**Kick-off: ready-to-fly quadcopter for computer vision developers**

Robotics labs want to write obstacle-avoidance and path-planning software without first building an aircraft. We will sell them a quadcopter with autopilot, onboard computer and sensors already working together. Plan on 500 a year.

**Must carry**
- Autopilot: 84 x 44 x 12 mm.
- Computer board: 66 x 56.5 mm, four M2.5 holes on 57 x 48 mm, 8 W.
- Forward depth camera: 109 x 24 x 18 mm, two M3 threads 92 mm apart in its back.
- Downward range and optical-flow sensors.
- Satellite receiver with compass. It needs open sky and distance from heavy currents.
- The customer's four-cell battery: 14.8 V, 2,200 to 3,000 mAh, up to 320 g and 36 x 44 mm in section, on a 60 A plug.

**Targets**
- Under 1.0 kg without battery.
- Fits a case of 420 x 380 x 200 mm with propellers on.
- Thrust at least twice the loaded weight; 6 minutes' hover on 3,000 mAh.
- Nothing of the aircraft in the camera's forward view, 50° high and 70° wide.
- 15 mm of ground clearance under everything but the landing gear.
- Survives a 3 g pull-up, a 3 g landing on two corners, and a 20 N sideways knock on its highest part.
- A 40 N tug on the battery lead must not reach a solder joint.
- Dry outdoor use, 5 to 35 °C.
- Students will break landing gear. They must be able to replace it with hand tools, leaving motors and wiring alone.

**Cost and shop**
Everything except motors and bought electronics should cost us under 180 euros a kit. We are a small airframe workshop. Assembly is by hand at two benches, and there is tooling money for at most six small moulds.

---

**What the aircraft must lift and survive**

I budget 878 g with propellers. A 320 g battery makes 1,198 g, or 11.8 N, so each rotor hovers at 2.9 N. The structure is sized for 12 N per motor, which covers short bursts. A 3 g landing on two corners gives 1.198 x 9.81 x 3 / 2 = 17.6 N per leg, so landing sizes the arms. The battery presses with about 10 N in a 3 g pull-up.

**Propellers as large as the case allows**

Hover power falls as the propeller grows. With a 62 mm body, 7-inch propellers that just clear it sweep 420 mm across, which leaves nothing in the case. Five-inch ones need about a fifth more hover power. I take three-blade 6-inch propellers, 152.4 mm across, in glass-filled nylon.

The rotors stand 216.5 mm apart across and 187 mm fore and aft. Seen from above, the discs pass the body by 1 mm, so the wash misses it.

The motors are 1,750 rpm/V outrunners that drive the propellers directly.
- Torque: 5.5 mN m per ampere gives 0.11 N m at 20 A.
- Thrust: at an estimated 16,000 rpm that is 184 W. If half is useful, a rotor gives (0.0447 x 92²)^(1/3) = 7.2 N.
- Hover: torque scales with thrust, so it needs 0.11 x 2.9 / 7.2 = 0.044 N m.

Each motor has two 4 x 9 x 4 mm bearings. A screw and shim under the shaft carry the upward pull into the lower one.

**Four equal arms that leave the middle free**

A one-piece cross would waste sheet, and one broken arm would scrap the frame. I use separate arms on a deck. Their roots lie in two pairs, 46 mm ahead of and behind the middle, and leave the centre to the power board. Turned over, the same arm serves the other side.

Carbon and epoxy sheet would be stiffer, but the cost aim decides for phenolic laminate, routed from sheet. The arm is 13.5 x 5 mm. Its weakest section is at the 3.2 mm post hole, 91 mm from the foot: 17.6 x 91 / (10.3 x 5² / 6) = 37 MPa, against roughly 100 MPa for the laminate.

The price is flex. With a modulus near 7 GPa, 12 N lifts the motor 12 x 93³ / (3 x 7,000 x 141) = 3.3 mm.

The deck is 62 x 173 x 3 mm. If its front half alone carries a landing, the centreline sees 17.6 x 106.5 N mm on 65 mm of sheet, or 19 MPa.

**Legs that come off by themselves**

Each leg is two 3 mm plates, 15 mm apart, that slide sideways over tabs on the arm. Spacers and a foot join them, with three screws per plate. Taking off the screws frees a plate without touching the motor. A leg bolted under the motor would share its screws.

**The camera below the rotors, the receiver above the battery**

On top of the body, the camera's axis would lie about 24 mm above the blades, which reach 85 mm ahead of it. They would show 16° below the axis. Under the nose, the axis is 46 mm above the floor and the blades pass about 27° above it, just out of view.

The camera's top is 0.5 mm below the deck, so the mast screws above it are countersunk. A bracket of printed PA12 holds the camera and the downward sensors.

The battery lies on a 2 mm top plate under two straps. A 44 mm pack ends 151.5 mm above the floor and would hide half the sky from a receiver beside it. A mast therefore lifts the receiver's seam to 164.5 mm. There the compass is 136 mm from the battery solder pads. With the leads 4 mm apart, 45 A gives about 2 µT; the battery itself and the arms' leads add to that.

A 20 N knock acts 73 mm above the mast's ferrule. On a 3.5 mm rod that is 1,460 / 4.2 = 347 MPa. An aluminium 6061 rod would yield at about 276 MPa; pultruded carbon fibre, at roughly 1,000 MPa, holds. An off-centre key, which enters a slot in the mast's foot, restores the compass heading after the mast has been off.

**Electronics in two stacks**

The power board stands 7 mm above the deck, with air under its solder joints. Above it, a 1.5 mm shelf carries the autopilot on foam. Posts 35 mm long leave 3.6 mm between its plugs and the top plate.

The computer hangs under the deck, processor down. The 8 W go into a finned aluminium sink over a 30 mm fan. Its 5,300 mm² at an assumed 40 W/m²K run 38 K above the air.

The housing rests on four bosses, and its rim stays 0.5 mm below the deck. The ports reach into its right wall, so it goes up 0.9 mm to the right and is then pushed over them.

**A feed that must not reach the wrong socket**

The computer's feed is at battery voltage, so it alone has seven-way plugs. It and the two serial leads pass through slots in the deck. The battery leads are tied to a tongue of the shelf, so that a pull meets the tie before the power board's solder joints. The camera's lead returns under an arm to the housing's right wall.

**Where the mould money goes**

Five moulds make the two propeller hands, the housing and the two receiver shells. The housing needs a slide for each side wall. The camera bracket, sensor holder and fan cover are printed in nylon powder, because at 500 a year they don't earn a mould. Posts, leg spacers and the mast's metal parts are turned aluminium. Feet and heat sink are sawn from profile. Motors, controllers, autopilot, computer, camera and sensors are bought.

**Building and opening it**

Press nuts, mast foot, arms and posts go on the deck first, then motors and legs. The nose is built aside. The computer is built up under the deck and closed by its housing. Power board, shelf and autopilot follow, then the mast, top plate and straps, with propellers last. The computer is reached by unplugging the camera and undoing four screws from below, the autopilot by lifting the top plate.

**Check against the brief**

- Mass: met on the budget, 878 g against 1,000 g; to be weighed.
- Case: met, 369 x 339 x 173.5 mm in 420 x 380 x 200 mm.
- Thrust: estimated at 2.4 times the weight, and at 2.4 x (60 / 80)^(2/3) = 2.0 times once held to 60 A, with no margin; to be tested, after taking at least the fuse's mass off the airframe.
- Hover: about 20 A with the electronics, so 80% of 3,000 mAh lasts 7.2 minutes against 6; to be tested, also at 5 °C.
- Camera view: met, with the blades about 27° above the axis against 25° required.
- Ground clearance: 16.5 mm under the antennas as drawn, against 15 mm, but the loaded arms sag 3.3 x 2.9 / 12 = 0.8 mm and the deck bends too. To be measured; the cure is shorter antennas.
- Pull-up: met by calculation, about 6 MPa in the top plate and 8.8 x 93 / 42.9 = 19 MPa in the arms, of roughly 100 MPa.
- Landing: 37 MPa in the arm by calculation; to be drop-tested.
- Knock: 347 MPa in the rod and 97 MPa in the ferrule by calculation; the bonds and the mast foot's thin flange are to be tested.
- Lead tug: missed at the plug, whose pins are soldered to the leads ahead of the tie. A holder on the deck must grip the plug's body; the model has none. The tie is to be tested too, since it holds the leads by friction and nylon standoffs pass the pull on to the deck.
- Battery: the strap range is to be tried on the smallest and largest packs.
- Heat: about 73 °C at the sink in 35 °C air; to be tested against the processor's limit.
- Leg repair: met, as six screws free a leg and none holds a motor or lead.
- Sky: met, with the receiver's seam 13 mm above the tallest pack. Compass error under load: to be tested.
- Cost: not costed; quotes must be added up against 180 euros before release. Phenolic sheet, one arm for four places and five moulds serve it.
- Assembly: 500 a year is two kits a working day; a timed build must show that two benches manage it.

Besides the lead tug, I see three weak spots, and all stay open. The arms flex, as worked above; if the autopilot can't hold the aircraft steady in flight tests, they need thicker or carbon sheet. Full throttle draws 80 A through a 60 A plug, which overheats it if it lasts. The autopilot's firmware therefore needs a current limit, not yet written: when the power board reads more than 60 A, it cuts the throttle back to 60 A. A heating test of the plug has yet to set how soon. There is no main fuse or switch: the autopilot watches the current, and pulling the plug isolates everything. Neither stops a short from setting the pack on fire, so before release the red battery lead needs a fuse close to the plug, crimped in because a tug reaches it before the tie. It must carry the controllers' bursts, 4 x 30 = 120 A, since the aircraft falls if it blows in flight. This need is missed, and the model doesn't have the fuse. A bolted 125 A fuse is about 60 mm long with its crimped lugs, and only about 55 mm of lead lies free between the tie and the plug's cap. Still to be worked out are the type of fuse, how fast it breaks a shorted pack, and its place and hold on longer leads. Its mass counts too, as the thrust at 60 A is only just twice the weight.

design.py (build123d, millimetres) builds the pieces and their assembly, and ends with product, the parts list, where each made piece names the folder of its shop programs. Its other words: bodies: what moves as one, the first standing still; joins: how the copies of a body hold; joints: a tree, each at 0 in the pose drawn; cables: drawn only; order: each copy with the way it comes from, and how far; show: about six seconds of the product at work; in_place: wound, tied or threaded where it sits; carries: the load of its use; yearly: how many are made in a year; spec: the ratings, loads, sizes and flows of such a product; drives: what moves each axis; tools: tool points with their payload; balances: it walks, flies, swims or balances. Part 1 of 3:

FILE: design.py
"""Quadcopter for computer vision development. The nose points to -y, the aircraft's left is +x."""
import math
from functools import cache

from build123d import *


UP = (Align.CENTER, Align.CENTER, Align.MIN)
DOWN = (Align.CENTER, Align.CENTER, Align.MAX)
M3_CLEAR, M25_CLEAR, M2_CLEAR = 3.2, 2.7, 2.2
TAPPING_CLEAR, TAPPING_PILOT, TAPPING_BORE = 2.4, 1.7, 4.6
LEAD_IN = 0.3
STANDOFF_THREADS = {3: (0.5, 5.5, 6), 2.5: (0.45, 5, 4)}  # male-female standoffs by their thread: pitch, across flats, stud

# Rotors: name, side in x, side in y, hand (1 is anticlockwise from above), angle of the first blade
ROTORS = [("front right", -1, -1, 1, 21), ("rear left", 1, 1, 1, 45), ("front left", 1, -1, -1, 73), ("rear right", -1, 1, -1, 32)]
WHEELBASE, DIAGONAL_ANGLE = 286, 40.8
MOTOR_X = WHEELBASE / 2 * math.cos(math.radians(DIAGONAL_ANGLE))
MOTOR_Y = WHEELBASE / 2 * math.sin(math.radians(DIAGONAL_ANGLE))

# Deck
DECK_Z, DECK_T, BODY_W = 58.5, 3, 62
NOSE_Y, NOSE_R, TAIL_Y, TAIL_R = -79, 7, 94, 3
SLOT_W, TAIL_SLOT_L, TAIL_SLOT_Y, TAIL_SLOT_PITCH, CROSS_SLOT_L, CROSS_SLOT_Y = 3, 17, 81, 11.5, 33, 63.5
RISER_Y, RISER_SLOT = -44, (14, 6)  # way for the downward sensors' leads and their plugs
WAY_X, WAY_W, FEED_WAY, SERIAL_WAY = -23, 5, (-11.5, 12), (7, 21)  # ways for the computer's leads and their plugs, each y and length
PRESS_NUT_HOLE, MAST_SINK_D = 4.2, 5.7
DECK_TOP = DECK_Z + DECK_T

# Arms: u runs outward from the motor's axis, v across
POST_X, POST_Y = 27, 48
ARM_ANGLE = math.degrees(math.atan2(MOTOR_Y - POST_Y, MOTOR_X - POST_X))
ARM_T, ARM_W, ARM_END = 5, 13.5, 14
TAB_U, PAD_W, PAD_U, TAB_W = (-22.5, 11), 22, -10, 20
ROOT_X, ROOT_Y, ROOT_END_X, ROOT_EDGES_Y = 9, 46, RISER_SLOT[1] / 2, (41, 50.2)
MOTOR_PCD, SHAFT_RELIEF = 16, 7  # the motor pattern, four M3 on a 16 circle
TAB_PLAY, LEG_PINCH, RELIEF_R, ROUTER_R = 0.3, 0.08, 1.2, 1.5  # the leg plates pinch the arm's shoulders
ARM_TOP = DECK_TOP + ARM_T

# Legs: u as on the arm, z from the floor
LEG_T, LEG_GAP, LEG_TIP_R = 3, 15, 5
FOOT_AT, BRACE_AT, BRIDGE_AT = (-2, LEG_TIP_R), (9, 52), (-25.5, 72)
LEG_OUTER, LEG_INNER, LEG_KNEE, LEG_WAIST, LEG_ELBOW_Z = 14.3, -31, (13.5, 37), (-16, 38), 51
OUTER_HORN_Z, INNER_HORN_Z, NOTCH_U, NOTCH_Z = 70.5, 76, (-20, 8), 54.5
LEG_WINDOW = [(-13, 48, 2), (7.5, 48, 2), (7.5, 39.5, 6), (-2.2, 10, 2.3)]
SPACER_D, SPACER_WAIST, SPACER_END = 5, 4.4, 3
FOOT_R, FOOT_W, FOOT_Z = 4.6, 10, (2.5, 6.5)

# Posts and top plate
POST_L, POST_D, POST_WAIST, POST_END, POST_THREAD, POST_DRILLED = 35, 5, 4, 7, 5, 6
TOP_L, TOP_T, TOP_R = 114, 2, 10
HEX_AF, HEX_X, HEX_Y, TOP_HOLE_D, TOP_HOLE_Y = 10.5, 12, 43, 5, 20
STRAP_X, STRAP_Y, STRAP_SLOT_L = 20.5, 20.5, 20
TOP_Z = ARM_TOP + POST_L
GEL_T, GEL_SPINE, GEL_WING_W, GEL_WINGS = 4, (14, 72), 35, [(-16, -3), (10, 30)]

# Straps: the webbing runs round these circles (x, z above the top plate's underside, radius; minus is clockwise)
STRAP_W, STRAP_T, STRAP_FOLD_R, STRAP_LAYER, GRIP_W, GRIP_T = 17, 1, 2, 1.1, 16, 0.6
BUCKLE_BARS, BUCKLE_WIRE, BUCKLE_L, BUCKLE_R, BUCKLE_GAP = [(30.5, 10), (38.5, 16)], 3, 25.5, 4, 0.2
STRAP_ARCHES, STRAP_UNDER, STRAP_RISE_R = [(-12, 24.5, 17), (4, 19.5, 22.5)], (18.2, 1.3), 6
STRAP_OVER = (STRAP_UNDER[0] + 2 * STRAP_FOLD_R + STRAP_LAYER, 3)
STRAP_WAY = [
    (*STRAP_UNDER, STRAP_FOLD_R + STRAP_LAYER), (*STRAP_OVER, -STRAP_FOLD_R), (*BUCKLE_BARS[0], STRAP_FOLD_R),  # the tail, sewn back on the webbing
    (*STRAP_OVER, STRAP_FOLD_R + STRAP_LAYER), (*STRAP_UNDER, -STRAP_FOLD_R), (-STRAP_UNDER[0], STRAP_UNDER[1], -STRAP_FOLD_R),
    (-STRAP_UNDER[0] - STRAP_FOLD_R - STRAP_RISE_R, STRAP_OVER[1], STRAP_RISE_R), *[(x, z, -r) for x, z, r in STRAP_ARCHES],
    (*BUCKLE_BARS[1], STRAP_FOLD_R), *[(x, z, r + STRAP_T + 2 * GRIP_T) for x, z, r in STRAP_ARCHES[::-1]]]
STRAP_HEADINGS, STRAP_TAIL = (0, 200), 20
LOOP_BENDS, LOOP_TAIL = slice(5, 9), 12  # the loop tape runs from under the top plate, up through the slot and over the arch
HOOK_BENDS, HOOK_TAIL = slice(10, 12), 24  # the hook tape lines the flap from the buckle to the tip
STITCH_W, STITCH_DEPTH, STITCH_Y, CROSS_STITCHES = 0.5, 0.2, 7, (5, 12)

# Motor, 2207.5 outrunner: heights from its mounting face
BELL_D, BELL_Z, BELL_RIM_Z, SEAT_Z, SEAT_D, SPOKES, SPOKE_W = 27, 4.6, 13.7, 18.5, 10, 5, 1.6
BASE_T, BASE_LOBE_R, TUBE_D, TUBE_H = 3.2, 2.5, 10.6, 14.2
STATOR_D, STATOR_H, STATOR_Z, TEETH, TOOTH_W, YOKE_R, SHOE_T = 22, 7.5, 5.7, 12, 1.6, 6.4, 0.8
COIL_OVER, AIR_GAP, MAGNETS, MAGNET_T, MAGNET_ANGLE, MAGNET_H = 1.4, 0.15, 14, 1.5, 20, 8
BEARING_BORE, BEARING_D, BEARING_W, BEARING_RACE = 4, 9, 4, 5.6  # 684
BEARING_ZS = (1.5, TUBE_H - BEARING_W)
SHAFT_TOP, STUD_D, SHIM_T, SHAFT_COLLAR_Z = 33.3, 5, 0.3, TUBE_H + 0.8
NUT_FLANGE, NUT_AF, NUT_H = 10, 8, 6.6

# Propeller, 6 x 4.5 inch. Rows: radius, chord, blade angle, thickness, leading edge ahead of the blade's axis, and its height
PROP_D, HUB_D, HUB_H, HUB_BORE, BLADES = 152.4, 13, 7, 5.1, 3
BLADE_ROWS = [
    (4.5, 7.6, 32, 2.6, 3.3, 5.4), (12, 10.4, 35, 2.3, 4.4, 5.8), (20, 13.4, 34, 2.0, 5.6, 6.1), (30, 15.4, 30, 1.8, 6.6, 6.3),
    (40, 15.6, 25.5, 1.6, 7.1, 6.5), (50, 14.4, 20, 1.45, 7.0, 6.5), (60, 12, 17, 1.3, 6.2, 6.6), (68, 9, 15, 1.15, 4.8, 6.6),
    (73, 6, 14, 1.05, 3.0, 6.5), (PROP_D / 2, 2.4, 13.5, 0.9, 0.6, 6.2)]
CAMBER, TRAILING_EDGE = 0.035, 0.5

# Speed controller on the arm
ESC_U, ESC_L, ESC_W, ESC_H, ESC_PAD_T, SLEEVE_T = -59, 26, 12.6, 4, 1, 0.3
BAND_W, BAND_T, BAND_GAP, BAND_SAG = 20, 0.4, 8, 1.1

# Power board, shelf and autopilot
PCB_T = 1.6
POWER_SIZE, POWER_Y, STACK_PITCH, STACK_LOW, STACK_HIGH = (50, 68), 7, 45, 7, 9
POWER_Z = DECK_TOP + STACK_LOW
POWER_TOP = POWER_Z + PCB_T
BATTERY_PADS = [(-3.6, 33.5), (5.6, 37)]  # plus, minus
ESC_PADS = {-1: [(9, -23), (15, -23)], 1: [(13.5, 37), (20.5, 37)]}  # plus, minus on the left, by the side in y; the right is their mirror
SIGNAL_PADS = {-1: (15.5, -17.5), 1: (21.5, 30)}
BATTERY_HOLE, ESC_HOLE = 3.3, 1.7  # for 12 and 18 AWG
HEADER_AT, HEADER_PITCH, HEADER_PIN, HEADER_BODY_X, HEADER_BODY_T, HEADER_PIN_L = (18.5, 8), 2.54, 0.64, 4, 2.5, 6  # takes servo plugs
SHELF_SIZE, SHELF_T = (52, 84), 1.5
TONGUE_W, TONGUE_END_Y, TIE_Y, TIE_W, TIE_T, TIE_HEAD, BATTERY_LEAD_D = 20, 56, 51, 2.5, 1, (4.6, 4.6, 3.6), 4  # the battery leads are tied to the shelf's tongue
SHELF_Z = POWER_TOP + STACK_HIGH
PILOT_SIZE, PILOT_H, PILOT_WALL, PILOT_PAD, PILOT_PAD_T = (44, 84), 12, 1.2, (36, 60), 3
PILOT_Z = SHELF_Z + SHELF_T + PILOT_PAD_T
PILOT_BOARD_Z, PILOT_BOARD_T, INERTIAL_SIZE = 6.4, 1.2, (14, 18)
# The autopilot's sockets: x, y, angle, ways. Power, range, flow, computer (TELEM2), radio (TELEM1), motor signals, puck, and the user's receiver
PILOT_PORTS = [(15, -27, 90, 6), (8, -36, 0, 6), (-8, -36, 0, 6), (-15, 33, -90, 6), (-15, 20.5, -90, 6), (15, -1, -90, 10), (-13, 0, 90, 10), (15, 33, 90, 5)]
GH_PITCH, GH_H, GH_DEPTH, GH_MOUTH, GH_PLUG_L, GH_PLUG_T, GH_ENTRY, GH_INSET = 1.25, 4.25, 4.05, 2.45, 5.7, 3, 2.6, 0.6  # JST GH
FEED_POLES = [*["minus"] * 3, None, *["plus"] * 3]  # the computer's feed is at battery voltage, and has the aircraft's only seven-way plugs
POWER_SOCKETS = [(21.5, -10.5, 90, 6), (21.5, -10.5, 90, 10), (-21.5, -12.6, -90, len(FEED_POLES))]  # the autopilot's supply; motor signals, underneath; the computer's feed
GH_LATCH_W, GH_LATCH_H, GH_LATCH_Z = 2, 0.35, (0.7, 1.8)

# Computer and its housing
HOUSING_Y, HOUSING_Z, HOUSING_WALL, HOUSING_R, DRAFT = (-37, 42.5), 30, 1.5, 2.5, 0.6
RIM_GAP = 0.5  # the housing seats on its four bosses alone, and its rim stays clear of the deck
RIM_Z = DECK_Z - RIM_GAP
HOUSING_H = RIM_Z - HOUSING_Z
HOUSING_SHIFT = 0.9  # the housing goes up this far to the right, and is then pushed over the ports
COMPUTER_SIZE, COMPUTER_X, COMPUTER_Y, CARRIER_GAP, CARRIER_DROP = (56.5, 66), 24, 28.5, 4, 8
CARRIER_X, CARRIER_L, CARRIER_TAB, TAB_MARGIN = (-29.2, 28.3), 67, 1, 0.5  # tabs carry the right sockets into their windows
CARRIER_Z = DECK_Z - CARRIER_DROP - PCB_T
COMPUTER_Z = CARRIER_Z - CARRIER_GAP - PCB_T
GH_RIGHT, GH_LEFT = CARRIER_X[0] - CARRIER_TAB + GH_INSET + GH_MOUTH, CARRIER_X[1] - GH_INSET - GH_MOUTH
OUTER_SOCKETS = [(GH_RIGHT, -18.5, -90, 4), (GH_RIGHT, -1.5, -90, 4), (GH_LEFT, -19, 90, 4), (GH_RIGHT, 16, -90, 6)]  # camera, spare USB, I2C, spare serial
INNER_SOCKETS = [(-14.5, 13.6, -90, 6), (-11.5, 1.5, -90, 6), (-4, -26, -90, len(FEED_POLES)), (13, -26.5, 0, 2)]  # computer's link, radio, feed, fan
DOCK_AT, DOCK_SOCKET, DOCK_PLUG = (20, 0), (3.4, 22.6, 3.9), (1.9, 21.5, 1.2)  # Hirose DF40, 100 pins
BOSS_FOOT_D, BOSS_BORE, COMPUTER_STANDOFF = 7.5, 5.1, 10
BOSS_H = COMPUTER_Z - COMPUTER_STANDOFF - HOUSING_Z
BOSS_SEAT = BOSS_H - HOUSING_WALL
JACK_Y, JACK_SIZE, HDMI_Y, HDMI_SIZE, USB_Y, USB_SIZE, PORT_DEPTH = -16, (7, 6.5), -1, (15, 5.55), 16, (13.5, 6), 12
PORT_X, PORT_PLAY, USB_DEPTH, HDMI_DEPTH = -30, 0.4, 9, 7
VENT_SIZE, VENT_YS, VENT_Z = (19.5, 3), (-17, 14.5), 38.5
SMA_Y, SMA_Z, SMA_D, SMA_PITCH, SMA_HOLE, SMA_AF, SMA_L = 36, 37, 6.35, 0.706, 6.5, 8, 10  # SMA, 1/4-36
SMA_X = BODY_W / 2 - (RIM_Z - SMA_Z) * math.tan(math.radians(DRAFT))
WHIP_X, WHIP_D, WHIP_L, WHIP_CAP, ELBOW = 19, 6.4, 20.5, 4.5, 6.5
CHIP_AT, CHIP_SIZE, CHIP_H, THERMAL_T, THERMAL_GAP = (3, 2), 17, 1.2, 1, 0.8  # the sink squeezes the pad by a fifth
SINK_L, SINK_BASE, SINK_H, FINS, FIN_T, FIN_PITCH, SINK_HOLES = 34, 4.5, 9, 12, 1.5, 4.2, [(-12, -12.6), (12, 12.6)]
SINK_TOP = COMPUTER_Z - CHIP_H - THERMAL_GAP
FAN_SIZE, FAN_H, FAN_HOLES, FAN_BORE, FAN_LEAD = 30, 6, 24, 28, (11.4, -10.6)  # under the processor
COVER_WALL, EAR_X, EAR_D, EAR_SEAT, EAR_BOSS_H = 1.5, 21.5, 7, 4, 6.5
PEG_D, CUSHION_D, CUSHION_T, CUSHION_GAP = 2.7, 6, 1.5, 1  # foam washers press the fan against the housing
EARS = [(CHIP_AT[0] + side * EAR_X, CHIP_AT[1]) for side in (1, -1)]

# Depth camera, bracket and downward sensors
CAMERA_Y, CAMERA_Z, CAMERA_DEPTH, CAMERA_SCREW_X, GLASS_T = -66.5, 46, 18, 46, 1
CAMERA_ROWS = [(0, 108, 23.4, 10), (5, 109, 24, 10.5), (12, 108.4, 23.2, 10), (CAMERA_DEPTH, 105.6, 20.6, 8.6)]  # depth, width, height, corner
GLASS_SIZE, LENSES_X, LENS_D, PROJECTOR_X, TYPE_C_Y = (104, 19, 7.9), (-33.5, -11.5, 41.5), 6, -20.5, -6.5
BACK_SIZE, BACK_T, NOSE_SCREW_X, NOSE_SCREW_Y, FLANGE_T = (108, 23, 9), 3, 22, -63, 3
PILLAR_X, PILLAR_Y, PILLAR_D = 29, -61, 10
HOLDER_Z, HOLDER_T, HOLDER_W, HOLDER_SEAT = 24.5, 5, 19, 2.2
RANGE_X, RANGE_SIZE, RANGE_T, RANGE_H, RANGE_SCREW_Y = 14, (36, 18), 2, 7, 6.8
FLOW_AT, FLOW_SIZE, FLOW_T, FLOW_SCREW_X, FLOW_LENS_D, FLOW_BOSS_D, FLOW_BOSS_H = (-12, -57.5), (20, 11), 1, 7.5, 6, 4.6, 1
FLOW_Z = HOLDER_Z + HOLDER_T + FLOW_BOSS_H
RANGE_LEAD, RANGE_NOTCH_W, INSERT_L = (5, 4.5), 5, 5

# Mast: heights from the deck
MAST_Y, MAST_PITCH, MAST_EAR_R, MAST_FLANGE_T, MAST_HUB_R, MAST_SCREW_L = -64, 20, 3.4, 2, 8, 10
MAST_THREAD, MAST_THREAD_PITCH, MAST_NECK_D, MAST_NECK_Z, MAST_STUD_Z = 10, 1, 8.4, 4.5, 15.5
KEY_W, KEY_X, KEY_L, KEY_SLOT_DEPTH, KEY_PLAY = 3, 0.5, 3, 3.5, 0.1  # an off-centre key, which fits one way round, keeps the compass's heading
FERRULE_FLANGE_D, FERRULE_FLANGE_T, FERRULE_D, FERRULE_TOP, ROD_Z = 8.6, 3.5, 5.9, 30, 17.5
COLLAR_Z, COLLAR_D, COLLAR_CONE_Z, COLLAR_TIP_D, COLLAR_BORE, COLLAR_THREAD_L = 2.6, 13, 15.5, 8.5, 6, 14.5
FLUTES, FLUTE_D, FLUTE_DEPTH, FLUTE_Z = 6, 4, 0.5, 17
ROD_D, ROD_L, ROD_BORE = 3.5, 78, 3.6
DISC_D, DISC_T, SEAT_HUB_D, SEAT_HUB_H, SEAT_TIP_D, SEAT_H, SEAT_ROOF = 28, 2, 10, 7, 5.5, 10, 1
DOWELS, DOWEL_D, DOWEL_L, DOWEL_HOLE, DOWEL_PAD_HOLE = [(0, -9.4), (0, 7.5)], 2, 2.8, 2.2, 3  # two pegs clock the puck on its seat
DISC_TOP, PUCK_PAD_T = DECK_TOP + ROD_Z + ROD_L + SEAT_ROOF, 1

# Puck: heights from its seam
PUCK_D, PUCK_DOME, PUCK_BOWL, PUCK_WALL = 50, 9, 5.5, 1.5
PUCK_Z = DISC_TOP + PUCK_PAD_T + PUCK_BOWL
PUCK_RIM_R, LAMP_X, LAMP_W, BUTTON_Y, BUTTON_D, RELIEF_NECK, RELIEF_D, RELIEF_L = 7, 22.3, 2, 17, 4, 5, 6.4, 8
PUCK_BOARD_D, PUCK_BOARD_Z, PUCK_BOARD_T, PATCH, PATCH_H = 43, -0.8, 1, 25, 4
PUCK_SCREW_R, PUCK_SCREW_ANGLES, PUCK_SCREW_Z, PUCK_BOSS_D = 17.5, (25, 155, 270), -1.9, 4.4
SOUND_R, SOUND_D, SOUND_ANGLES = 17, 1.6, (195, 208, 221, 234)
PUCK_SCREWS = [(PUCK_SCREW_R * math.cos(math.radians(a)), PUCK_SCREW_R * math.sin(math.radians(a))) for a in PUCK_SCREW_ANGLES]

# Battery plug, XT60 male, where the stiff leads hold it
XT60_SIZE, XT60_L, XT60_PITCH, XT60_CAP_L, XT60_GRIP = (15.6, 8), 16, 7.2, 9, (8, 0.4, 7.5)
XT60_PLACE = Location((12.5, 110, 77)) * Rotation(0, 0, -14) * Rotation(-82, 0, 0)


def corners(x, y):
    return [(sx * x, sy * y) for _, sx, sy, _, _ in ROTORS]


def polar(r, angle):
    return Vector(r * math.cos(math.radians(angle)), r * math.sin(math.radians(angle)))


def outline(points, plane=Plane.XY):
    """A polygon of (x, y) or (x, y, corner radius)."""
    with BuildSketch(plane) as sketch:
        with BuildLine():
            Polyline([p[:2] for p in points], close=True)
        make_face()
        for x, y, r in (p for p in points if len(p) == 3):
            fillet(sketch.vertices().sort_by_distance((x, y, 0))[0], r)
    return sketch.sketch


def section(points):
    """Half the section of a turned piece, as (radius, z)."""
    return outline(points, Plane.XZ)


def heading(a, b):
    """Direction of a band that runs from circle a to circle b, each (x, y, signed radius)."""
    dx, dy = b[0] - a[0], b[1] - a[1]
    return math.degrees(math.atan2(dy, dx) - math.asin((b[2] - a[2]) / math.hypot(dx, dy)))


def touch(circle, angle, offset=0):
    """Where a band of that direction touches the circle, offset to its right."""
    return Vector(*circle[:2]) + polar(circle[2] + offset, angle - 90)


def on_arm(x, y):
    """A point of the deck as (u, v) of the rear left arm."""
    p = Vector(x - MOTOR_X, y - MOTOR_Y).rotate(Axis.Z, -ARM_ANGLE)
    return p.X, p.Y


def relief(u, v, du, dv):
    """Centre of the dog-bone that clears an inside corner; du and dv point into the open."""
    return u + du * RELIEF_R * 0.65, v + dv * RELIEF_R * 0.65


# ---------------------------------------------------------------- carbon plates

def make_deck():
    half = BODY_W / 2
    with BuildPart() as deck:
        with BuildSketch():
            add(outline([(-half, NOSE_Y, NOSE_R), (half, NOSE_Y, NOSE_R), (half, TAIL_Y, TAIL_R), (-half, TAIL_Y, TAIL_R)]))
            with Locations((0, TAIL_SLOT_Y)), GridLocations(TAIL_SLOT_PITCH, 0, 5, 1):
                SlotOverall(TAIL_SLOT_L, SLOT_W, rotation=90, mode=Mode.SUBTRACT)
            with Locations((0, CROSS_SLOT_Y)):
                SlotOverall(CROSS_SLOT_L, SLOT_W, mode=Mode.SUBTRACT)
            for y, length in (FEED_WAY, SERIAL_WAY):
                with Locations((WAY_X, y)):
                    SlotOverall(length, WAY_W, rotation=90, mode=Mode.SUBTRACT)
            with Locations((0, RISER_Y)):
                SlotOverall(*RISER_SLOT, rotation=90, mode=Mode.SUBTRACT)
        extrude(amount=DECK_T)
        with Locations(*corners(POST_X, POST_Y), (NOSE_SCREW_X, NOSE_SCREW_Y), (-NOSE_SCREW_X, NOSE_SCREW_Y)):
            Hole(M3_CLEAR / 2)
        with Locations(*corners(ROOT_X, ROOT_Y), *corners(STACK_PITCH / 2, STACK_PITCH / 2)):
            Hole(PRESS_NUT_HOLE / 2)
        with Locations(*corners(COMPUTER_X, COMPUTER_Y)):
            Hole(M25_CLEAR / 2)
        with Locations(Location((0, MAST_Y, 0), (180, 0, 0))), GridLocations(MAST_PITCH, MAST_PITCH, 2, 2):
            CounterSinkHole(M25_CLEAR / 2, MAST_SINK_D / 2, counter_sink_angle=90)
    return deck.part


def make_arm():
    """Turned over, the same arm serves on the other side."""
    shoulder, slope = (LEG_GAP + LEG_PINCH) / 2, math.tan(math.radians(ARM_ANGLE))
    edge_rise = ARM_W / 2 / math.cos(math.radians(ARM_ANGLE))
    pad = [(LEG_INNER - 4, ARM_W / 2, 6), (LEG_INNER, shoulder, 6), (TAB_U[0], shoulder), (TAB_U[0], TAB_W / 2), (PAD_U, PAD_W / 2, 6),
           (TAB_U[1], PAD_W / 2), (TAB_U[1], shoulder), (ARM_END, shoulder, 1)]
    inner, outer = ROOT_EDGES_Y
    root = [(*on_arm(POST_X + (inner - POST_Y + edge_rise) / slope, inner), 6), (*on_arm(ROOT_END_X, inner), 2), (*on_arm(ROOT_END_X, outer), 2),
            (*on_arm(POST_X + (outer - POST_Y - edge_rise) / slope, outer), 6)]
    with BuildPart() as arm:
        with BuildSketch():
            add(outline(root + pad + [(p[0], -p[1], *p[2:]) for p in pad[::-1]]))
            with Locations(*[relief(u, side * shoulder, du, side) for u, du in zip(TAB_U, (-1, 1)) for side in (-1, 1)]):
                Circle(RELIEF_R, mode=Mode.SUBTRACT)
        extrude(amount=ARM_T)
        Hole(SHAFT_RELIEF / 2)
        with PolarLocations(MOTOR_PCD / 2, 4, 45):
            Hole(M3_CLEAR / 2)
        with Locations(on_arm(POST_X, POST_Y), on_arm(ROOT_X, ROOT_Y)):
            Hole(M3_CLEAR / 2)
    return arm.part


def make_leg_plate():
    tip = (*FOOT_AT, LEG_TIP_R)
    left, right = touch(tip, heading((*LEG_WAIST, 0), tip)), touch(tip, heading(tip, (*LEG_KNEE, 0)))
    slot_u, slot_z = (TAB_U[0] - TAB_PLAY / 2, TAB_U[1] + TAB_PLAY / 2), (DECK_TOP, ARM_TOP + TAB_PLAY)
    with BuildPart() as plate:
        with BuildSketch():
            add(outline([
                (right.X, right.Y), (*LEG_KNEE, 10), (LEG_OUTER, OUTER_HORN_Z, 2.5), (NOTCH_U[1], OUTER_HORN_Z, 1), (NOTCH_U[1], NOTCH_Z, ROUTER_R),
                (NOTCH_U[0], NOTCH_Z, ROUTER_R), (NOTCH_U[0], INNER_HORN_Z, 2), (LEG_INNER, INNER_HORN_Z, 2), (LEG_INNER, LEG_ELBOW_Z, 5),
                (*LEG_WAIST, 5), (left.X, left.Y)]))
            with Locations(FOOT_AT):
                Circle(LEG_TIP_R)
            add(outline(LEG_WINDOW), mode=Mode.SUBTRACT)
            with Locations((sum(slot_u) / 2, sum(slot_z) / 2)):
                Rectangle(slot_u[1] - slot_u[0], slot_z[1] - slot_z[0], mode=Mode.SUBTRACT)
            with Locations(*[relief(u, z, du, dz) for u, du in zip(slot_u, (1, -1)) for z, dz in zip(slot_z, (1, -1))]):
                Circle(RELIEF_R, mode=Mode.SUBTRACT)
        extrude(amount=LEG_T)
        with Locations(FOOT_AT, BRACE_AT, BRIDGE_AT):
            Hole(M3_CLEAR / 2)
    return plate.part


def make_top_plate():
    with BuildPart() as plate:
        with BuildSketch():
            RectangleRounded(BODY_W, TOP_L, TOP_R)
            with Locations(*corners(STRAP_X, STRAP_Y)):
                RectangleRounded(SLOT_W, STRAP_SLOT_L, 1.2, mode=Mode.SUBTRACT)
            with BuildSketch(mode=Mode.PRIVATE) as hexagon:
                RegularPolygon(HEX_AF / 2, 6, major_radius=False, rotation=90)
                fillet(hexagon.vertices(), ROUTER_R)
            with Locations(*corners(HEX_X, HEX_Y)):
                add(hexagon.sketch, mode=Mode.SUBTRACT)
        extrude(amount=TOP_T)
        with Locations(*corners(POST_X, POST_Y)):
            Hole(M3_CLEAR / 2)
        with Locations((0, TOP_HOLE_Y), (0, -TOP_HOLE_Y)):
            Hole(TOP_HOLE_D / 2)
    return plate.part


def make_shelf():
    w, end, tongue = SHELF_SIZE[0] / 2, SHELF_SIZE[1] / 2, TONGUE_W / 2
    half = [(w, -end, 6), (w, end, 6), (tongue, end, 3), (tongue, TONGUE_END_Y, 3)]
    with BuildPart() as shelf:
        extrude(outline(half + [(-x, y, r) for x, y, r in half[::-1]]), SHELF_T, dir=(0, 0, 1))
        with GridLocations(STACK_PITCH, STACK_PITCH, 2, 2):
            Hole(M3_CLEAR / 2)
        with Locations((0, TIE_Y)), GridLocations(2 * BATTERY_LEAD_D + TIE_T, 0, 2, 1):
            Hole(M3_CLEAR / 2)
    return shelf.part


# ---------------------------------------------------------------- turned and sawn aluminium

def mirrored_ends(half, length):
    return half + [(r, length - z) for r, z in half[::-1]]


def make_post():
    r, step = POST_D / 2, (POST_D - POST_WAIST) / 2
    point = 1.25 / math.tan(math.radians(70))
    half = [(0, POST_DRILLED + point), (1.25, POST_DRILLED), (1.25, POST_THREAD), (1.5, POST_THREAD), (1.5, 0.2), (1.7, 0), (r - 0.2, 0), (r, 0.2),
            (r, POST_END), (POST_WAIST / 2, POST_END + 2 * step)]
    with BuildPart() as post:
        revolve(section(mirrored_ends(half, POST_L)), Axis.Z)
    return post.part


def make_leg_spacer():
    r = SPACER_D / 2
    half = [(1.5, 0.2), (1.7, 0), (r - 0.2, 0), (r, 0.2), (r, SPACER_END), (SPACER_WAIST / 2, SPACER_END + SPACER_D - SPACER_WAIST)]
    with BuildPart() as spacer:
        revolve(section(mirrored_ends(half, LEG_GAP)), Axis.Z)
    return spacer.part


def make_knurled_spacer():
    with BuildPart() as spacer:
        Cylinder(SPACER_D / 2, LEG_GAP, align=UP)
        Hole(1.5)
        chamfer(spacer.edges().filter_by(GeomType.CIRCLE), 0.2)
    return spacer.part


def foot_profile():
    with BuildSketch() as profile:
        Circle(FOOT_R)
        with Locations((0, sum(FOOT_Z) / 2)):
            RectangleRounded(FOOT_W, FOOT_Z[1] - FOOT_Z[0], 1)
    return profile.sketch


def make_foot():
    with BuildPart() as foot:
        extrude(foot_profile(), LEG_GAP)
        Hole(1.5)
    return foot.part


def mast_flange():
    with BuildSketch() as flange:
        Circle(MAST_HUB_R)
        for angle in (45, -45):
            SlotCenterToCenter(MAST_PITCH * math.sqrt(2), 2 * MAST_EAR_R, rotation=angle)
        fillet([v for v in flange.vertices() if math.hypot(v.X, v.Y) < MAST_HUB_R + 0.1 and min(abs(v.X), abs(v.Y)) > 0.1], 3)
    return flange.sketch


def make_mast_foot():
    r, neck = MAST_THREAD / 2, MAST_NECK_D / 2
    with BuildPart() as foot:
        extrude(mast_flange(), MAST_FLANGE_T)
        revolve(section([(0, MAST_FLANGE_T), (neck, MAST_FLANGE_T), (neck, MAST_NECK_Z), (r, MAST_NECK_Z), (r, MAST_STUD_Z - 0.7),
                         (r - 0.7, MAST_STUD_Z), (0, MAST_STUD_Z)]), Axis.Z)
        flank = [(KEY_W / 2, -KEY_SLOT_DEPTH), (KEY_W / 2, -LEAD_IN), (KEY_W / 2 + LEAD_IN, 0)]
        slot = [(KEY_X + side * x, MAST_STUD_Z + z) for side in (1, -1) for x, z in flank[::side]]
        extrude(outline(slot, Plane.XZ), r, both=True, mode=Mode.SUBTRACT)
        with GridLocations(MAST_PITCH, MAST_PITCH, 2, 2):
            Hole(M25_CLEAR / 2)
    return foot.part


def make_mast_ferrule():
    flange, r, top = FERRULE_FLANGE_D / 2, FERRULE_D / 2, FERRULE_TOP - MAST_STUD_Z
    with BuildPart() as ferrule:
        revolve(section([(0, -KEY_L), (flange - LEAD_IN, -KEY_L), (flange, LEAD_IN - KEY_L), (flange, FERRULE_FLANGE_T),
                         (r, FERRULE_FLANGE_T), (r, top - LEAD_IN), (r - LEAD_IN, top), (0, top)]), Axis.Z)
        with Locations((KEY_X, 0)), GridLocations(KEY_W - KEY_PLAY + FERRULE_FLANGE_D, 0, 2, 1):
            Box(FERRULE_FLANGE_D, 2 * FERRULE_FLANGE_D, KEY_L, align=DOWN, mode=Mode.SUBTRACT)
        with Locations((0, 0, top)):
            CounterSinkHole(ROD_BORE / 2, ROD_BORE / 2 + LEAD_IN, FERRULE_TOP - ROD_Z, 90)
    return ferrule.part


def flute_ends():
    """Radius and height, on the collar, of the ball cutter's centre at the foot of a flute and above the tip."""
    slope = (COLLAR_D - COLLAR_TIP_D) / 2 / (FERRULE_TOP - COLLAR_CONE_Z)
    return [(COLLAR_D / 2 - slope * (z - COLLAR_CONE_Z) + FLUTE_D / 2 - FLUTE_DEPTH, z - COLLAR_Z) for z in (FLUTE_Z, FERRULE_TOP + 2)]


def make_mast_collar():
    r, core, top = COLLAR_D / 2, (MAST_THREAD - MAST_THREAD_PITCH) / 2, FERRULE_TOP - COLLAR_Z
    shoulder = MAST_STUD_Z + FERRULE_FLANGE_T - COLLAR_Z
    low, high = (Vector(x, 0, z) for x, z in flute_ends())
    with BuildPart() as flute:
        Cylinder(FLUTE_D / 2, (high - low).length, align=UP)
        Sphere(FLUTE_D / 2, arc_size2=0, align=DOWN)
    with BuildPart() as collar:
        revolve(section([(MAST_THREAD / 2, 0.2), (MAST_THREAD / 2 + 0.2, 0), (r - 0.5, 0), (r, 0.5), (r, COLLAR_CONE_Z - COLLAR_Z), (COLLAR_TIP_D / 2, top), (COLLAR_BORE / 2, top),
                         (COLLAR_BORE / 2, shoulder), (core, shoulder), (core, COLLAR_THREAD_L), (MAST_THREAD / 2, COLLAR_THREAD_L)]), Axis.Z)
        with PolarLocations(0, FLUTES), Locations(Plane(low, x_dir=(0, 1, 0), z_dir=high - low)):
            add(flute.part, mode=Mode.SUBTRACT)
    return collar.part


def make_puck_seat():
    r, hub = DISC_D / 2, SEAT_HUB_D / 2
    with BuildPart() as seat:
        revolve(section([(0, 0), (r, 0), (r, 0.5 - DISC_T), (r - 0.5, -DISC_T), (hub, -DISC_T), (hub, -SEAT_HUB_H), (SEAT_TIP_D / 2, -SEAT_H), (0, -SEAT_H)]), Axis.Z)
        with Locations(Location((0, 0, -SEAT_H), (180, 0, 0))):
            CounterSinkHole(ROD_BORE / 2, ROD_BORE / 2 + LEAD_IN, SEAT_H - SEAT_ROOF, 90)
        with Locations(*DOWELS):
            Hole(DOWEL_HOLE / 2)
    return seat.part


def sink_profile():
    with BuildSketch(Plane.YZ) as profile:
        Rectangle((FINS - 1) * FIN_PITCH + FIN_T, SINK_BASE, align=(Align.CENTER, Align.MAX))
        with GridLocations(FIN_PITCH, 0, FINS, 1):
            Rectangle(FIN_T, SINK_H, align=(Align.CENTER, Align.MAX))
        fillet([v for v in profile.vertices() if v.Y < -1 and (v.Y < -SINK_BASE - 1 or abs(v.X) < (FINS - 1) * FIN_PITCH / 2)], 0.4)
    return profile.sketch


def make_heat_sink():
    with BuildPart() as sink:
        extrude(sink_profile(), SINK_L / 2, both=True)
        with Locations(*SINK_HOLES):
            Hole(1)
    return sink.part


# ---------------------------------------------------------------- propellers

def blade_point(row, along, side=0):
    """A point of the aerofoil, at a share of the chord behind the leading edge; side is 1 on the back, -1 on the face, 0 between."""
    radius, chord, angle, thick, ahead, height = row
    shape = 2.6 * math.sqrt(along) * (1 - along)
    rise = 4 * CAMBER * chord * along * (1 - along) + side * ((thick - 0.35 * TRAILING_EDGE) * shape + TRAILING_EDGE * along) / 2
    return Vector(radius, ahead, height) + Vector(0, -along * chord, rise).rotate(Axis.X, angle)


def aerofoil(row):
    stations = (0.02, 0.08, 0.2, 0.4, 0.6, 0.8, 1)
    points = [*(blade_point(row, s, 1) for s in stations[::-1]), blade_point(row, 0), *(blade_point(row, s, -1) for s in stations)]
    run = [*(-math.sqrt(s) for s in stations[::-1]), 0, *(math.sqrt(s) for s in stations)]
    return Face(Wire([Edge.make_spline(points, parameters=run), Edge.make_line(points[-1], points[0])]))


@cache
def make_propeller_ccw():
    with BuildPart() as blade:
        loft([aerofoil(row) for row in BLADE_ROWS])
    with BuildPart() as propeller:
        Cylinder(HUB_D / 2, HUB_H, align=UP)
        with PolarLocations(0, BLADES):
            add(blade.part)
        Hole(HUB_BORE / 2)
        with Locations((0, 0, 0)):
            Cone(HUB_BORE / 2 + LEAD_IN, HUB_BORE / 2, LEAD_IN, align=UP, mode=Mode.SUBTRACT)
    return propeller.part


def make_propeller_cw():
    with BuildPart() as propeller:
        add(mirror(make_propeller_ccw(), Plane.XZ, mode=Mode.PRIVATE))
    return propeller.part


# ---------------------------------------------------------------- moulded housing and printed nylon

def gh_width(ways):
    return (ways - 1) * GH_PITCH + 4.5


def hdmi_outline(grow):
    """HDMI type A, upside down, below the board's face; its mouth is 14 x 4.55."""
    w, h = HDMI_SIZE[0] / 2 + grow, HDMI_SIZE[1] + grow
    return outline([(-w, -h), (w, -h), (w, -2), (w - 2 - grow, grow), (2 + grow - w, grow), (-w, -2)])


def housing_body(inset=0):
    """The outside of the tub, or the room in it."""
    with BuildPart() as body:
        with BuildSketch(Plane.XY.offset(HOUSING_H)), Locations((0, sum(HOUSING_Y) / 2)):
            RectangleRounded(BODY_W - 2 * inset, HOUSING_Y[1] - HOUSING_Y[0] - 2 * inset, max(HOUSING_R - inset, 0.9))
        extrude(amount=inset - HOUSING_H, taper=DRAFT)
        fillet(body.edges().group_by(Axis.Z)[0], 0.55)
    return body.part


def housing_windows(side):
    """Ports, vents and the antenna's hole in the left (1) or right (-1) wall."""
    board, sockets_top = COMPUTER_Z - HOUSING_Z, CARRIER_Z + PCB_T + GH_H - HOUSING_Z
    margin, height = (0, GH_H) if side > 0 else (TAB_MARGIN, GH_H + PCB_T)
    with BuildSketch(Plane.YZ.offset(side * BODY_W / 2)) as windows:
        for x, y, _, ways in OUTER_SOCKETS:
            if x * side > 0:
                with Locations((y, sockets_top - height / 2)):
                    RectangleRounded(gh_width(ways) + 2 * (margin + PORT_PLAY), height + 2 * PORT_PLAY, 0.5)
        with Locations((SMA_Y, SMA_Z - HOUSING_Z)):
            Circle(SMA_HOLE / 2)
        if side > 0:
            with Locations(*[(y, VENT_Z - HOUSING_Z) for y in VENT_YS]):
                RectangleRounded(*VENT_SIZE, 0.5)
        else:
            for y, (w, h) in ((JACK_Y, JACK_SIZE), (USB_Y, USB_SIZE)):
                with Locations((y, board - h / 2)):
                    RectangleRounded(w + 2 * PORT_PLAY, h + 2 * PORT_PLAY, 0.5)
            with Locations((HDMI_Y, board)):
                add(hdmi_outline(PORT_PLAY))
    return windows.sketch


def housing_counterbores():
    """The housing's screws go from below into the computer's standoffs."""
    with BuildPart() as bores:
        with Locations(*corners(COMPUTER_X, COMPUTER_Y)):
            Cone(BOSS_BORE / 2 + 0.05, BOSS_BORE / 2, BOSS_SEAT, align=UP)
    return bores.part


def make_housing():
    foot = BOSS_FOOT_D / 2
    outside, room, bores = housing_body(), housing_body(HOUSING_WALL), housing_counterbores()
    with BuildPart() as boss:
        revolve(section([(0, 0), (foot + 0.05, 0), (foot, BOSS_H - 0.6), (foot - 0.6, BOSS_H), (0, BOSS_H)]), Axis.Z)
    with BuildPart() as housing:
        add(outside)
        add(room, mode=Mode.SUBTRACT)
        for side in (-1, 1):
            extrude(housing_windows(side), HOUSING_WALL + 0.5, dir=(-side, 0, 0), mode=Mode.SUBTRACT)
        # Bosses for the computer and the fan cover, and the fan's opening
        with Locations(*corners(COMPUTER_X, COMPUTER_Y)):
            add(boss.part)
            Hole(M25_CLEAR / 2 + 0.1)
        add(bores, mode=Mode.SUBTRACT)
        with Locations(*EARS):
            Cone(2.4, 2.3, EAR_BOSS_H, align=UP)
            Hole(TAPPING_PILOT / 2)
        fillet([e for e in housing.edges().filter_by(GeomType.CIRCLE) if e.is_closed and abs(e.center().Z - HOUSING_WALL) < 0.01], 0.6)
        with Locations(CHIP_AT):
            Hole(FAN_BORE / 2)
        with Locations(FAN_LEAD):
            Hole(2)
    return housing.part


def make_fan_cover():
    depth, room = FAN_H + CUSHION_GAP, FAN_SIZE + 0.6
    height = depth + COVER_WALL
    with BuildPart() as cover:
        with BuildSketch():
            RectangleRounded(room + 2 * COVER_WALL, room + 2 * COVER_WALL, 4)
            SlotCenterToCenter(2 * EAR_X, EAR_D)
        extrude(amount=-height)
        # Pocket, grille and pegs
        with BuildSketch():
            RectangleRounded(room, room, 2.5)
        extrude(amount=-depth, mode=Mode.SUBTRACT)
        with BuildSketch():
            with GridLocations(4, 0, 7, 1):
                Rectangle(2.6, FAN_BORE)
            Circle(FAN_BORE / 2, mode=Mode.INTERSECT)
            Rectangle(FAN_BORE, 4, mode=Mode.SUBTRACT)
        extrude(amount=-height, mode=Mode.SUBTRACT)
        with Locations((0, 0, -depth)), GridLocations(FAN_HOLES, FAN_HOLES, 2, 2):
            Cylinder(PEG_D / 2, CUSHION_GAP + 3, align=UP)
        with Locations(*[Location((x, 0, -height), (180, 0, 0)) for x in (EAR_X, -EAR_X)]):
            CounterBoreHole(TAPPING_CLEAR / 2, TAPPING_BORE / 2, height - EAR_SEAT)
    return cover.part


def make_camera_bracket():
    """Its origin is the middle of the camera's back."""
    top, bottom, pillar_y, screw_y = DECK_Z - CAMERA_Z, HOLDER_Z + HOLDER_T - CAMERA_Z, PILLAR_Y - CAMERA_Y, NOSE_SCREW_Y - CAMERA_Y
    with BuildPart() as bracket:
        with BuildSketch(Plane.XZ):
            RectangleRounded(*BACK_SIZE)
        extrude(amount=-BACK_T)
        with Locations((PILLAR_X, pillar_y, bottom), (-PILLAR_X, pillar_y, bottom)):
            Cylinder(PILLAR_D / 2, top - bottom, align=UP)
        with Locations((0, 0, top)):
            Box(2 * PILLAR_X, pillar_y + PILLAR_D / 2, FLANGE_T, align=(Align.CENTER, Align.MIN, Align.MAX))
        with Locations((NOSE_SCREW_X, screw_y, top), (-NOSE_SCREW_X, screw_y, top)):
            Box(8, 2 * screw_y, INSERT_L + 3, align=DOWN)
            Hole(2, INSERT_L + 1.5)
        with Locations(*[Location((x, pillar_y, bottom), (180, 0, 0)) for x in (PILLAR_X, -PILLAR_X)]):
            Hole(2, INSERT_L + 1.5)
        with Locations(*[Location((x, 0, 0), (90, 0, 0)) for x in (CAMERA_SCREW_X, -CAMERA_SCREW_X)]):
            Hole(1.7)
    return bracket.part


def make_sensor_holder():
    flow = (FLOW_AT[0], FLOW_AT[1] - PILLAR_Y)
    with BuildPart() as holder:
        with BuildSketch():
            SlotCenterToCenter(2 * PILLAR_X, HOLDER_W)
        extrude(amount=HOLDER_T)
        with Locations(*[Location((x, 0, 0), (180, 0, 0)) for x in (PILLAR_X, -PILLAR_X)]):
            CounterBoreHole(1.7, 3.2, HOLDER_SEAT)
        # Seats of the two sensors
        with Locations((RANGE_X, RANGE_SCREW_Y), (RANGE_X, -RANGE_SCREW_Y)):
            Hole(TAPPING_PILOT / 2)
        with BuildSketch(), Locations((RANGE_LEAD[0], HOLDER_W / 2)):
            SlotCenterToCenter(HOLDER_W - 2 * RANGE_LEAD[1], RANGE_NOTCH_W, rotation=90)  # the lead is laid in from the edge
        extrude(amount=HOLDER_T, mode=Mode.SUBTRACT)
        with Locations(flow):
            Hole(FLOW_LENS_D / 2 + 1)
            with GridLocations(2 * FLOW_SCREW_X, 0, 2, 1):
                Cylinder(FLOW_BOSS_D / 2, HOLDER_T + FLOW_BOSS_H, align=UP)
                Hole(TAPPING_PILOT / 2)
    return holder.part

# ---------------------------------------------------------------- puck

def puck_section(upper, inset=0, plane=Plane.XZ):
    """Half the section of the dome, a rim that blends into a wide crown, or of the flat-bottomed bowl; less a wall of that thickness."""
    r = PUCK_D / 2
    crown_r = ((r - PUCK_RIM_R) ** 2 + PUCK_DOME ** 2 - PUCK_RIM_R ** 2) / (2 * (PUCK_DOME - PUCK_RIM_R))
    with BuildSketch(plane) as half:
        with BuildLine():
            if upper:
                rim = CenterArc((r - PUCK_RIM_R, 0), PUCK_RIM_R - inset, 0, math.degrees(math.atan2(crown_r - PUCK_DOME, r - PUCK_RIM_R)))
                top = RadiusArc(rim @ 1, (0, PUCK_DOME - inset), inset - crown_r)
            else:
                rim = CenterArc((r - PUCK_BOWL, 0), PUCK_BOWL - inset, 0, -90)
                top = Line(rim @ 1, (0, inset - PUCK_BOWL))
            Polyline(top @ 1, (0, 0), rim @ 0)
        make_face()
    return half.sketch


def puck_body(upper, inset=0):
    with BuildPart() as body:
        revolve(puck_section(upper, inset), Axis.Z)
    return body.part


def puck_openings():
    """The notches in the seam: two for the light guides, one for the cable."""
    with BuildPart() as openings:
        with Locations((LAMP_X + 3, 0), (-LAMP_X - 3, 0)):
            Box(6, LAMP_W + 0.2, 2 * PUCK_DOME)
        with Locations(Location((0, PUCK_D / 2, 0), (90, 0, 0))):
            Cylinder(RELIEF_NECK / 2, 6)
    return openings.part


def boss_roots(shell, low, high):
    """The edges, between two heights, where the bosses' tapered sides meet the wall."""
    return shell.faces().filter_by(GeomType.CONE).edges().filter_by(GeomType.LINE, reverse=True).filter_by_position(Axis.Z, low, high)


def make_puck_dome():
    board_top, outside = PUCK_BOARD_Z + PUCK_BOARD_T, puck_body(True)
    with BuildPart() as bosses:
        with Locations(*[(x, y, board_top) for x, y in PUCK_SCREWS]):
            Cone(PUCK_BOSS_D / 2, PUCK_BOSS_D / 2 + 0.12, PUCK_DOME, align=UP)
        add(puck_body(True, PUCK_WALL / 2), mode=Mode.INTERSECT)
    room = puck_body(True, PUCK_WALL)
    with BuildPart() as dome:
        add(outside)
        add(room, mode=Mode.SUBTRACT)
        add(bosses.part)
        fillet(boss_roots(dome.part, board_top + 1, PUCK_DOME), PUCK_WALL / 3)
        with Locations(*[(x, y, board_top) for x, y in PUCK_SCREWS]):
            Cylinder(TAPPING_PILOT / 2, 5.2, align=UP, mode=Mode.SUBTRACT)
        with Locations((0, BUTTON_Y)):
            Hole(BUTTON_D / 2)
        add(puck_openings(), mode=Mode.SUBTRACT)
    return dome.part


def make_puck_bowl():
    with BuildPart() as bosses:
        with Locations(*[(x, y, PUCK_BOARD_Z) for x, y in PUCK_SCREWS]):
            Cone(TAPPING_BORE / 2 + 1.2, TAPPING_BORE / 2 + 1.1, PUCK_BOWL, align=DOWN)
        add(puck_body(False, PUCK_WALL / 2), mode=Mode.INTERSECT)
    with BuildPart() as bowl:
        add(puck_body(False))
        add(puck_body(False, PUCK_WALL), mode=Mode.SUBTRACT)
        add(bosses.part)
        fillet(boss_roots(bowl.part, -PUCK_BOWL, PUCK_BOARD_Z - 1), PUCK_WALL / 3)
        with Locations(*[(x, y, PUCK_SCREW_Z) for x, y in PUCK_SCREWS]):
            Hole(TAPPING_CLEAR / 2)
            Cone(TAPPING_BORE / 2 + 0.08, TAPPING_BORE / 2, 4, align=DOWN, mode=Mode.SUBTRACT)
        with Locations(*[polar(SOUND_R, angle) for angle in SOUND_ANGLES]):
            Hole(SOUND_D / 2)
        with Locations(*[(x, y, -PUCK_BOWL) for x, y in DOWELS]):
            Cone(DOWEL_D / 2 - 0.05, DOWEL_D / 2, DOWEL_L, align=DOWN)
        chamfer(bowl.edges().group_by(Axis.Z)[0], LEAD_IN)
        add(puck_openings(), mode=Mode.SUBTRACT)
    return bowl.part


def make_light_guide():
    """Flat, with the puck's contour for its edge: x is the radius, y the height."""
    with BuildPart() as guide:
        with BuildSketch():
            add([puck_section(upper, plane=Plane.XY) for upper in (True, False)])
            Rectangle(2 * LAMP_X + 0.1, PUCK_D, mode=Mode.SUBTRACT)
        extrude(amount=LAMP_W)
    return guide.part


# ---------------------------------------------------------------- circuit boards

def make_power_board():
    with BuildPart() as board:
        with BuildSketch(), Locations((0, POWER_Y)):
            RectangleRounded(*POWER_SIZE, 2)
        extrude(amount=PCB_T)
        with GridLocations(STACK_PITCH, STACK_PITCH, 2, 2):
            Hole(M3_CLEAR / 2)
        with Locations(*BATTERY_PADS):
            Hole(BATTERY_HOLE / 2)
        with Locations(*[(sx * x, y) for _, sx, sy, _, _ in ROTORS for x, y in ESC_PADS[sy]]):
            Hole(ESC_HOLE / 2)
    return board.part


def make_carrier_board():
    with BuildPart() as board:
        with BuildSketch() as plan:
            with Locations((sum(CARRIER_X) / 2, 0)):
                RectangleRounded(CARRIER_X[1] - CARRIER_X[0], CARRIER_L, 2)
            for x, y, _, ways in OUTER_SOCKETS:
                if x < 0:
                    with Locations((CARRIER_X[0], y)):
                        RectangleRounded(2 * CARRIER_TAB, gh_width(ways) + 2 * TAB_MARGIN, 0.3)
            fillet([v for v in plan.vertices() if abs(v.X - CARRIER_X[0]) < 0.01 and abs(v.Y) < COMPUTER_Y], 0.5)
        extrude(amount=PCB_T)
        with Locations(*corners(COMPUTER_X, COMPUTER_Y)):
            Hole(M25_CLEAR / 2)
    return board.part


def make_puck_board():
    with BuildPart() as board:
        Cylinder(PUCK_BOARD_D / 2, PUCK_BOARD_T, align=UP)
        with Locations(*PUCK_SCREWS):
            Hole(TAPPING_CLEAR / 2)
    return board.part


# ---------------------------------------------------------------- straps and pads

def strap_bends(circles=STRAP_WAY, headings=STRAP_HEADINGS):
    """For each circle of a band's way: the circle, and the band's direction before and after it."""
    angles = [headings[0], *(heading(a, b) for a, b in zip(circles, circles[1:])), headings[1]]
    return [(c, before, before + math.copysign((after - before) * math.copysign(1, c[2]) % 360, c[2])) for c, before, after in zip(circles, angles, angles[1:])]


def band_edge(bends, sides, tail=0):
    """A band seen from its edge, between two offsets to the right of its way; a straight tail leads up to the first bend."""
    first, start, _ = bends[0]
    with BuildSketch(Plane.XZ) as edge:
        with BuildLine():
            ends = []
            for side in sides:
                at = beginning = touch(first, start, side) - polar(tail, start)
                for circle, before, after in bends:
                    if (touch(circle, before, side) - at).length > 1e-6:
                        Line(at, touch(circle, before, side))
                    at = touch(circle, after, side)
                    ThreePointArc(touch(circle, before, side), touch(circle, (before + after) / 2, side), at)
                ends.append((beginning, at))
            for pair in zip(*ends):
                Line(*pair)
        make_face()
    return edge.sketch


def on_band(point, angle):
    """The plane of a band at a point of its way: x along it, y across."""
    along = polar(1, angle)
    return Plane((point.X, 0, point.Y), (along.X, 0, along.Y), (-along.Y, 0, along.X))


def make_strap():
    bends, face = strap_bends(), STRAP_T / 2
    (flap, leaving, _), (last, _, end) = bends[-2], bends[-1]
    run = (touch(flap, leaving) - touch(bends[-3][0], leaving)).length
    stitches = band_edge(bends[-2:], (face - STITCH_DEPTH, face + STITCH_DEPTH), run)
    with BuildPart() as strap:
        extrude(band_edge(bends, (-face, face), STRAP_TAIL), STRAP_W / 2, both=True)
        with BuildSketch(on_band(touch(last, end), end)):
            Circle(STRAP_W / 2)
            Rectangle(STRAP_W, 2 * STRAP_W, align=(Align.MAX, Align.CENTER), mode=Mode.SUBTRACT)
        extrude(amount=face, both=True)
        # The flap's seams, along both edges and across
        for y in (STITCH_Y, -STITCH_Y):
            extrude(Pos(0, y, 0) * stitches, STITCH_W / 2, both=True, mode=Mode.SUBTRACT)
        with Locations(on_band(touch(flap, leaving, face), leaving)), Locations(*[(-x, 0) for x in CROSS_STITCHES]):
            Box(STITCH_W, 2 * STITCH_Y, 2 * STITCH_DEPTH, mode=Mode.SUBTRACT)
    return strap.part


def grip_tape(bends, tail):
    """Hook or loop tape, sewn on one face of the webbing along some of its bends and a straight tail before them."""
    face = STRAP_T / 2
    with BuildPart() as tape:
        extrude(band_edge(strap_bends()[bends], (-face, -face - GRIP_T), tail), GRIP_W / 2, both=True)
    return tape.part


def make_cable_tie():
    """Round both battery leads and through the shelf, whose underside is z = 0."""
    with BuildPart() as tie:
        with BuildSketch(Plane.XZ):
            for grow, mode in ((TIE_T, Mode.ADD), (0, Mode.SUBTRACT)):
                w, low, high = BATTERY_LEAD_D + grow, -BATTERY_LEAD_D - grow, SHELF_T + grow
                add(outline([(-w, low, 2 + grow), (w, low, 2 + grow), (w, high, 1 + grow), (-w, high, 1 + grow)]), mode=mode)
        extrude(amount=TIE_W / 2, both=True)
        with Locations((0, 0, SHELF_T)):
            Box(*TIE_HEAD, align=UP)
    return tie.part


def make_buckle():
    width = math.dist(*BUCKLE_BARS)
    with BuildPart() as buckle:
        with BuildLine() as wire:
            FilletPolyline((-width / 2, BUCKLE_GAP / 2), (-width / 2, BUCKLE_L / 2), (width / 2, BUCKLE_L / 2), (width / 2, -BUCKLE_L / 2),
                           (-width / 2, -BUCKLE_L / 2), (-width / 2, -BUCKLE_GAP / 2), radius=BUCKLE_R)
        with BuildSketch(Plane((-width / 2, BUCKLE_GAP / 2, 0), z_dir=(0, 1, 0))):
            Circle(BUCKLE_WIRE / 2)
        sweep(path=wire.line)
    return buckle.part


def make_battery_pad():
    with BuildPart() as pad:
        with BuildSketch() as plan:
            Rectangle(*GEL_SPINE)
            for front, rear in GEL_WINGS:
                with Locations((0, (front + rear) / 2)):
                    Rectangle(GEL_WING_W, rear - front)
            fillet(plan.vertices(), 2)
        extrude(amount=GEL_T)
    return pad.part


def make_controller_pad():
    with BuildPart() as pad:
        with BuildSketch():
            RectangleRounded(ESC_L - 2, ESC_W - 2, 1)
        extrude(amount=ESC_PAD_T)
    return pad.part


def make_autopilot_pad():
    with BuildPart() as pad:
        with BuildSketch():
            RectangleRounded(*PILOT_PAD, 3)
        extrude(amount=PILOT_PAD_T)
    return pad.part


def make_puck_pad():
    with BuildPart() as pad:
        Cylinder(DISC_D / 2, PUCK_PAD_T, align=UP)
        with Locations(*DOWELS):
            Hole(DOWEL_PAD_HOLE / 2)
    return pad.part


# ---------------------------------------------------------------- bought: motor

def make_motor_base():
    with BuildPart() as base:
        with BuildSketch() as plan:
            Circle(TUBE_D / 2 + 0.6)
            for angle in (45, -45):
                SlotCenterToCenter(MOTOR_PCD, 2 * BASE_LOBE_R, rotation=angle)
        extrude(plan.sketch, BASE_T)
        Cylinder(TUBE_D / 2, TUBE_H, align=UP)
        Hole(BEARING_D / 2 - 0.7)
        Cylinder(BEARING_D / 2, BEARING_ZS[0] + BEARING_W, align=UP, mode=Mode.SUBTRACT)
        with Locations((0, 0, BEARING_ZS[1])):
            Cylinder(BEARING_D / 2, BEARING_W, align=UP, mode=Mode.SUBTRACT)
        with PolarLocations(MOTOR_PCD / 2, 4, 45):
            Hole(1.5)
    return base.part


def make_motor_stator():
    with BuildPart() as stator:
        with BuildSketch(Plane.XY.offset(STATOR_Z)):
            Circle(STATOR_D / 2)
            Circle(STATOR_D / 2 - SHOE_T, mode=Mode.SUBTRACT)
            with PolarLocations(STATOR_D / 2, TEETH, 180 / TEETH):
                Rectangle(3, 1.2, mode=Mode.SUBTRACT)
            with PolarLocations(STATOR_D / 2 - SHOE_T / 2, TEETH):
                Rectangle(STATOR_D / 2 - YOKE_R, TOOTH_W, align=(Align.MAX, Align.CENTER))
            Circle(YOKE_R)
            Circle(TUBE_D / 2, mode=Mode.SUBTRACT)
        extrude(amount=STATOR_H)
    return stator.part


def make_motor_winding():
    inner, outer, middle = YOKE_R + 0.2, STATOR_D / 2 - SHOE_T - 0.4, STATOR_Z + STATOR_H / 2
    with BuildPart() as coil:
        for r, w in ((inner, 3.1), (outer, 4.4)):
            with BuildSketch(Plane.YZ.offset(r)), Locations((0, middle)):
                RectangleRounded(w, STATOR_H + 2 * COIL_OVER, 1.3)
        loft()
        with Locations((inner, 0, middle)):
            Box(STATOR_D, TOOTH_W, STATOR_H, mode=Mode.SUBTRACT)
    with BuildPart() as winding:
        with PolarLocations(0, TEETH):
            add(coil.part)
        revolve(section([(inner + 0.5, STATOR_Z - 1), (inner + 1.5, STATOR_Z - 1), (inner + 1.5, STATOR_Z - 0.4), (inner + 0.5, STATOR_Z - 0.4)]), Axis.Z)
    return winding.part


def ring(bore, d, z0, z1):
    return section([(bore / 2, z0), (d / 2, z0), (d / 2, z1), (bore / 2, z1)])


def make_bearing_outer():
    with BuildPart() as outer:
        revolve(ring(BEARING_RACE + 0.1, BEARING_D, 0, BEARING_W), Axis.Z)
    return outer.part


def make_bearing_inner():
    with BuildPart() as inner:
        revolve(ring(BEARING_BORE, BEARING_RACE, 0, BEARING_W), Axis.Z)
    return inner.part


def make_motor_bell():
    r, hub, rim_top = BELL_D / 2, SEAT_D / 2, BELL_RIM_Z + 1.5
    with BuildPart() as bell:
        revolve(section([(STUD_D / 2, SHAFT_COLLAR_Z), (STUD_D / 2 + 1, SHAFT_COLLAR_Z), (hub, SEAT_Z - 2.2), (r - 3, rim_top - 0.3),
                         (r - 1.6, BELL_RIM_Z), (r, BELL_RIM_Z), (r, rim_top - 0.5), (r - 1, rim_top + 0.3), (hub, SEAT_Z - 0.6), (hub, SEAT_Z),
                         (STUD_D / 2, SEAT_Z)]), Axis.Z)
        with BuildSketch() as windows:
            Circle(r - 1.3)
            Circle(hub + 0.3, mode=Mode.SUBTRACT)
            with PolarLocations(r / 2, SPOKES):
                Rectangle(r, SPOKE_W, mode=Mode.SUBTRACT)
            fillet(windows.vertices(), 1)
        extrude(amount=SEAT_Z, mode=Mode.SUBTRACT)
    return bell.part


def make_motor_ring():
    with BuildPart() as steel:
        revolve(ring(STATOR_D + 2 * (AIR_GAP + MAGNET_T), BELL_D, BELL_Z, BELL_RIM_Z), Axis.Z)
    return steel.part


def make_motor_magnet():
    low = STATOR_Z + (STATOR_H - MAGNET_H) / 2
    with BuildPart() as magnet:
        revolve(ring(STATOR_D + 2 * AIR_GAP, STATOR_D + 2 * (AIR_GAP + MAGNET_T), low, low + MAGNET_H), Axis.Z, MAGNET_ANGLE)
    return magnet.part
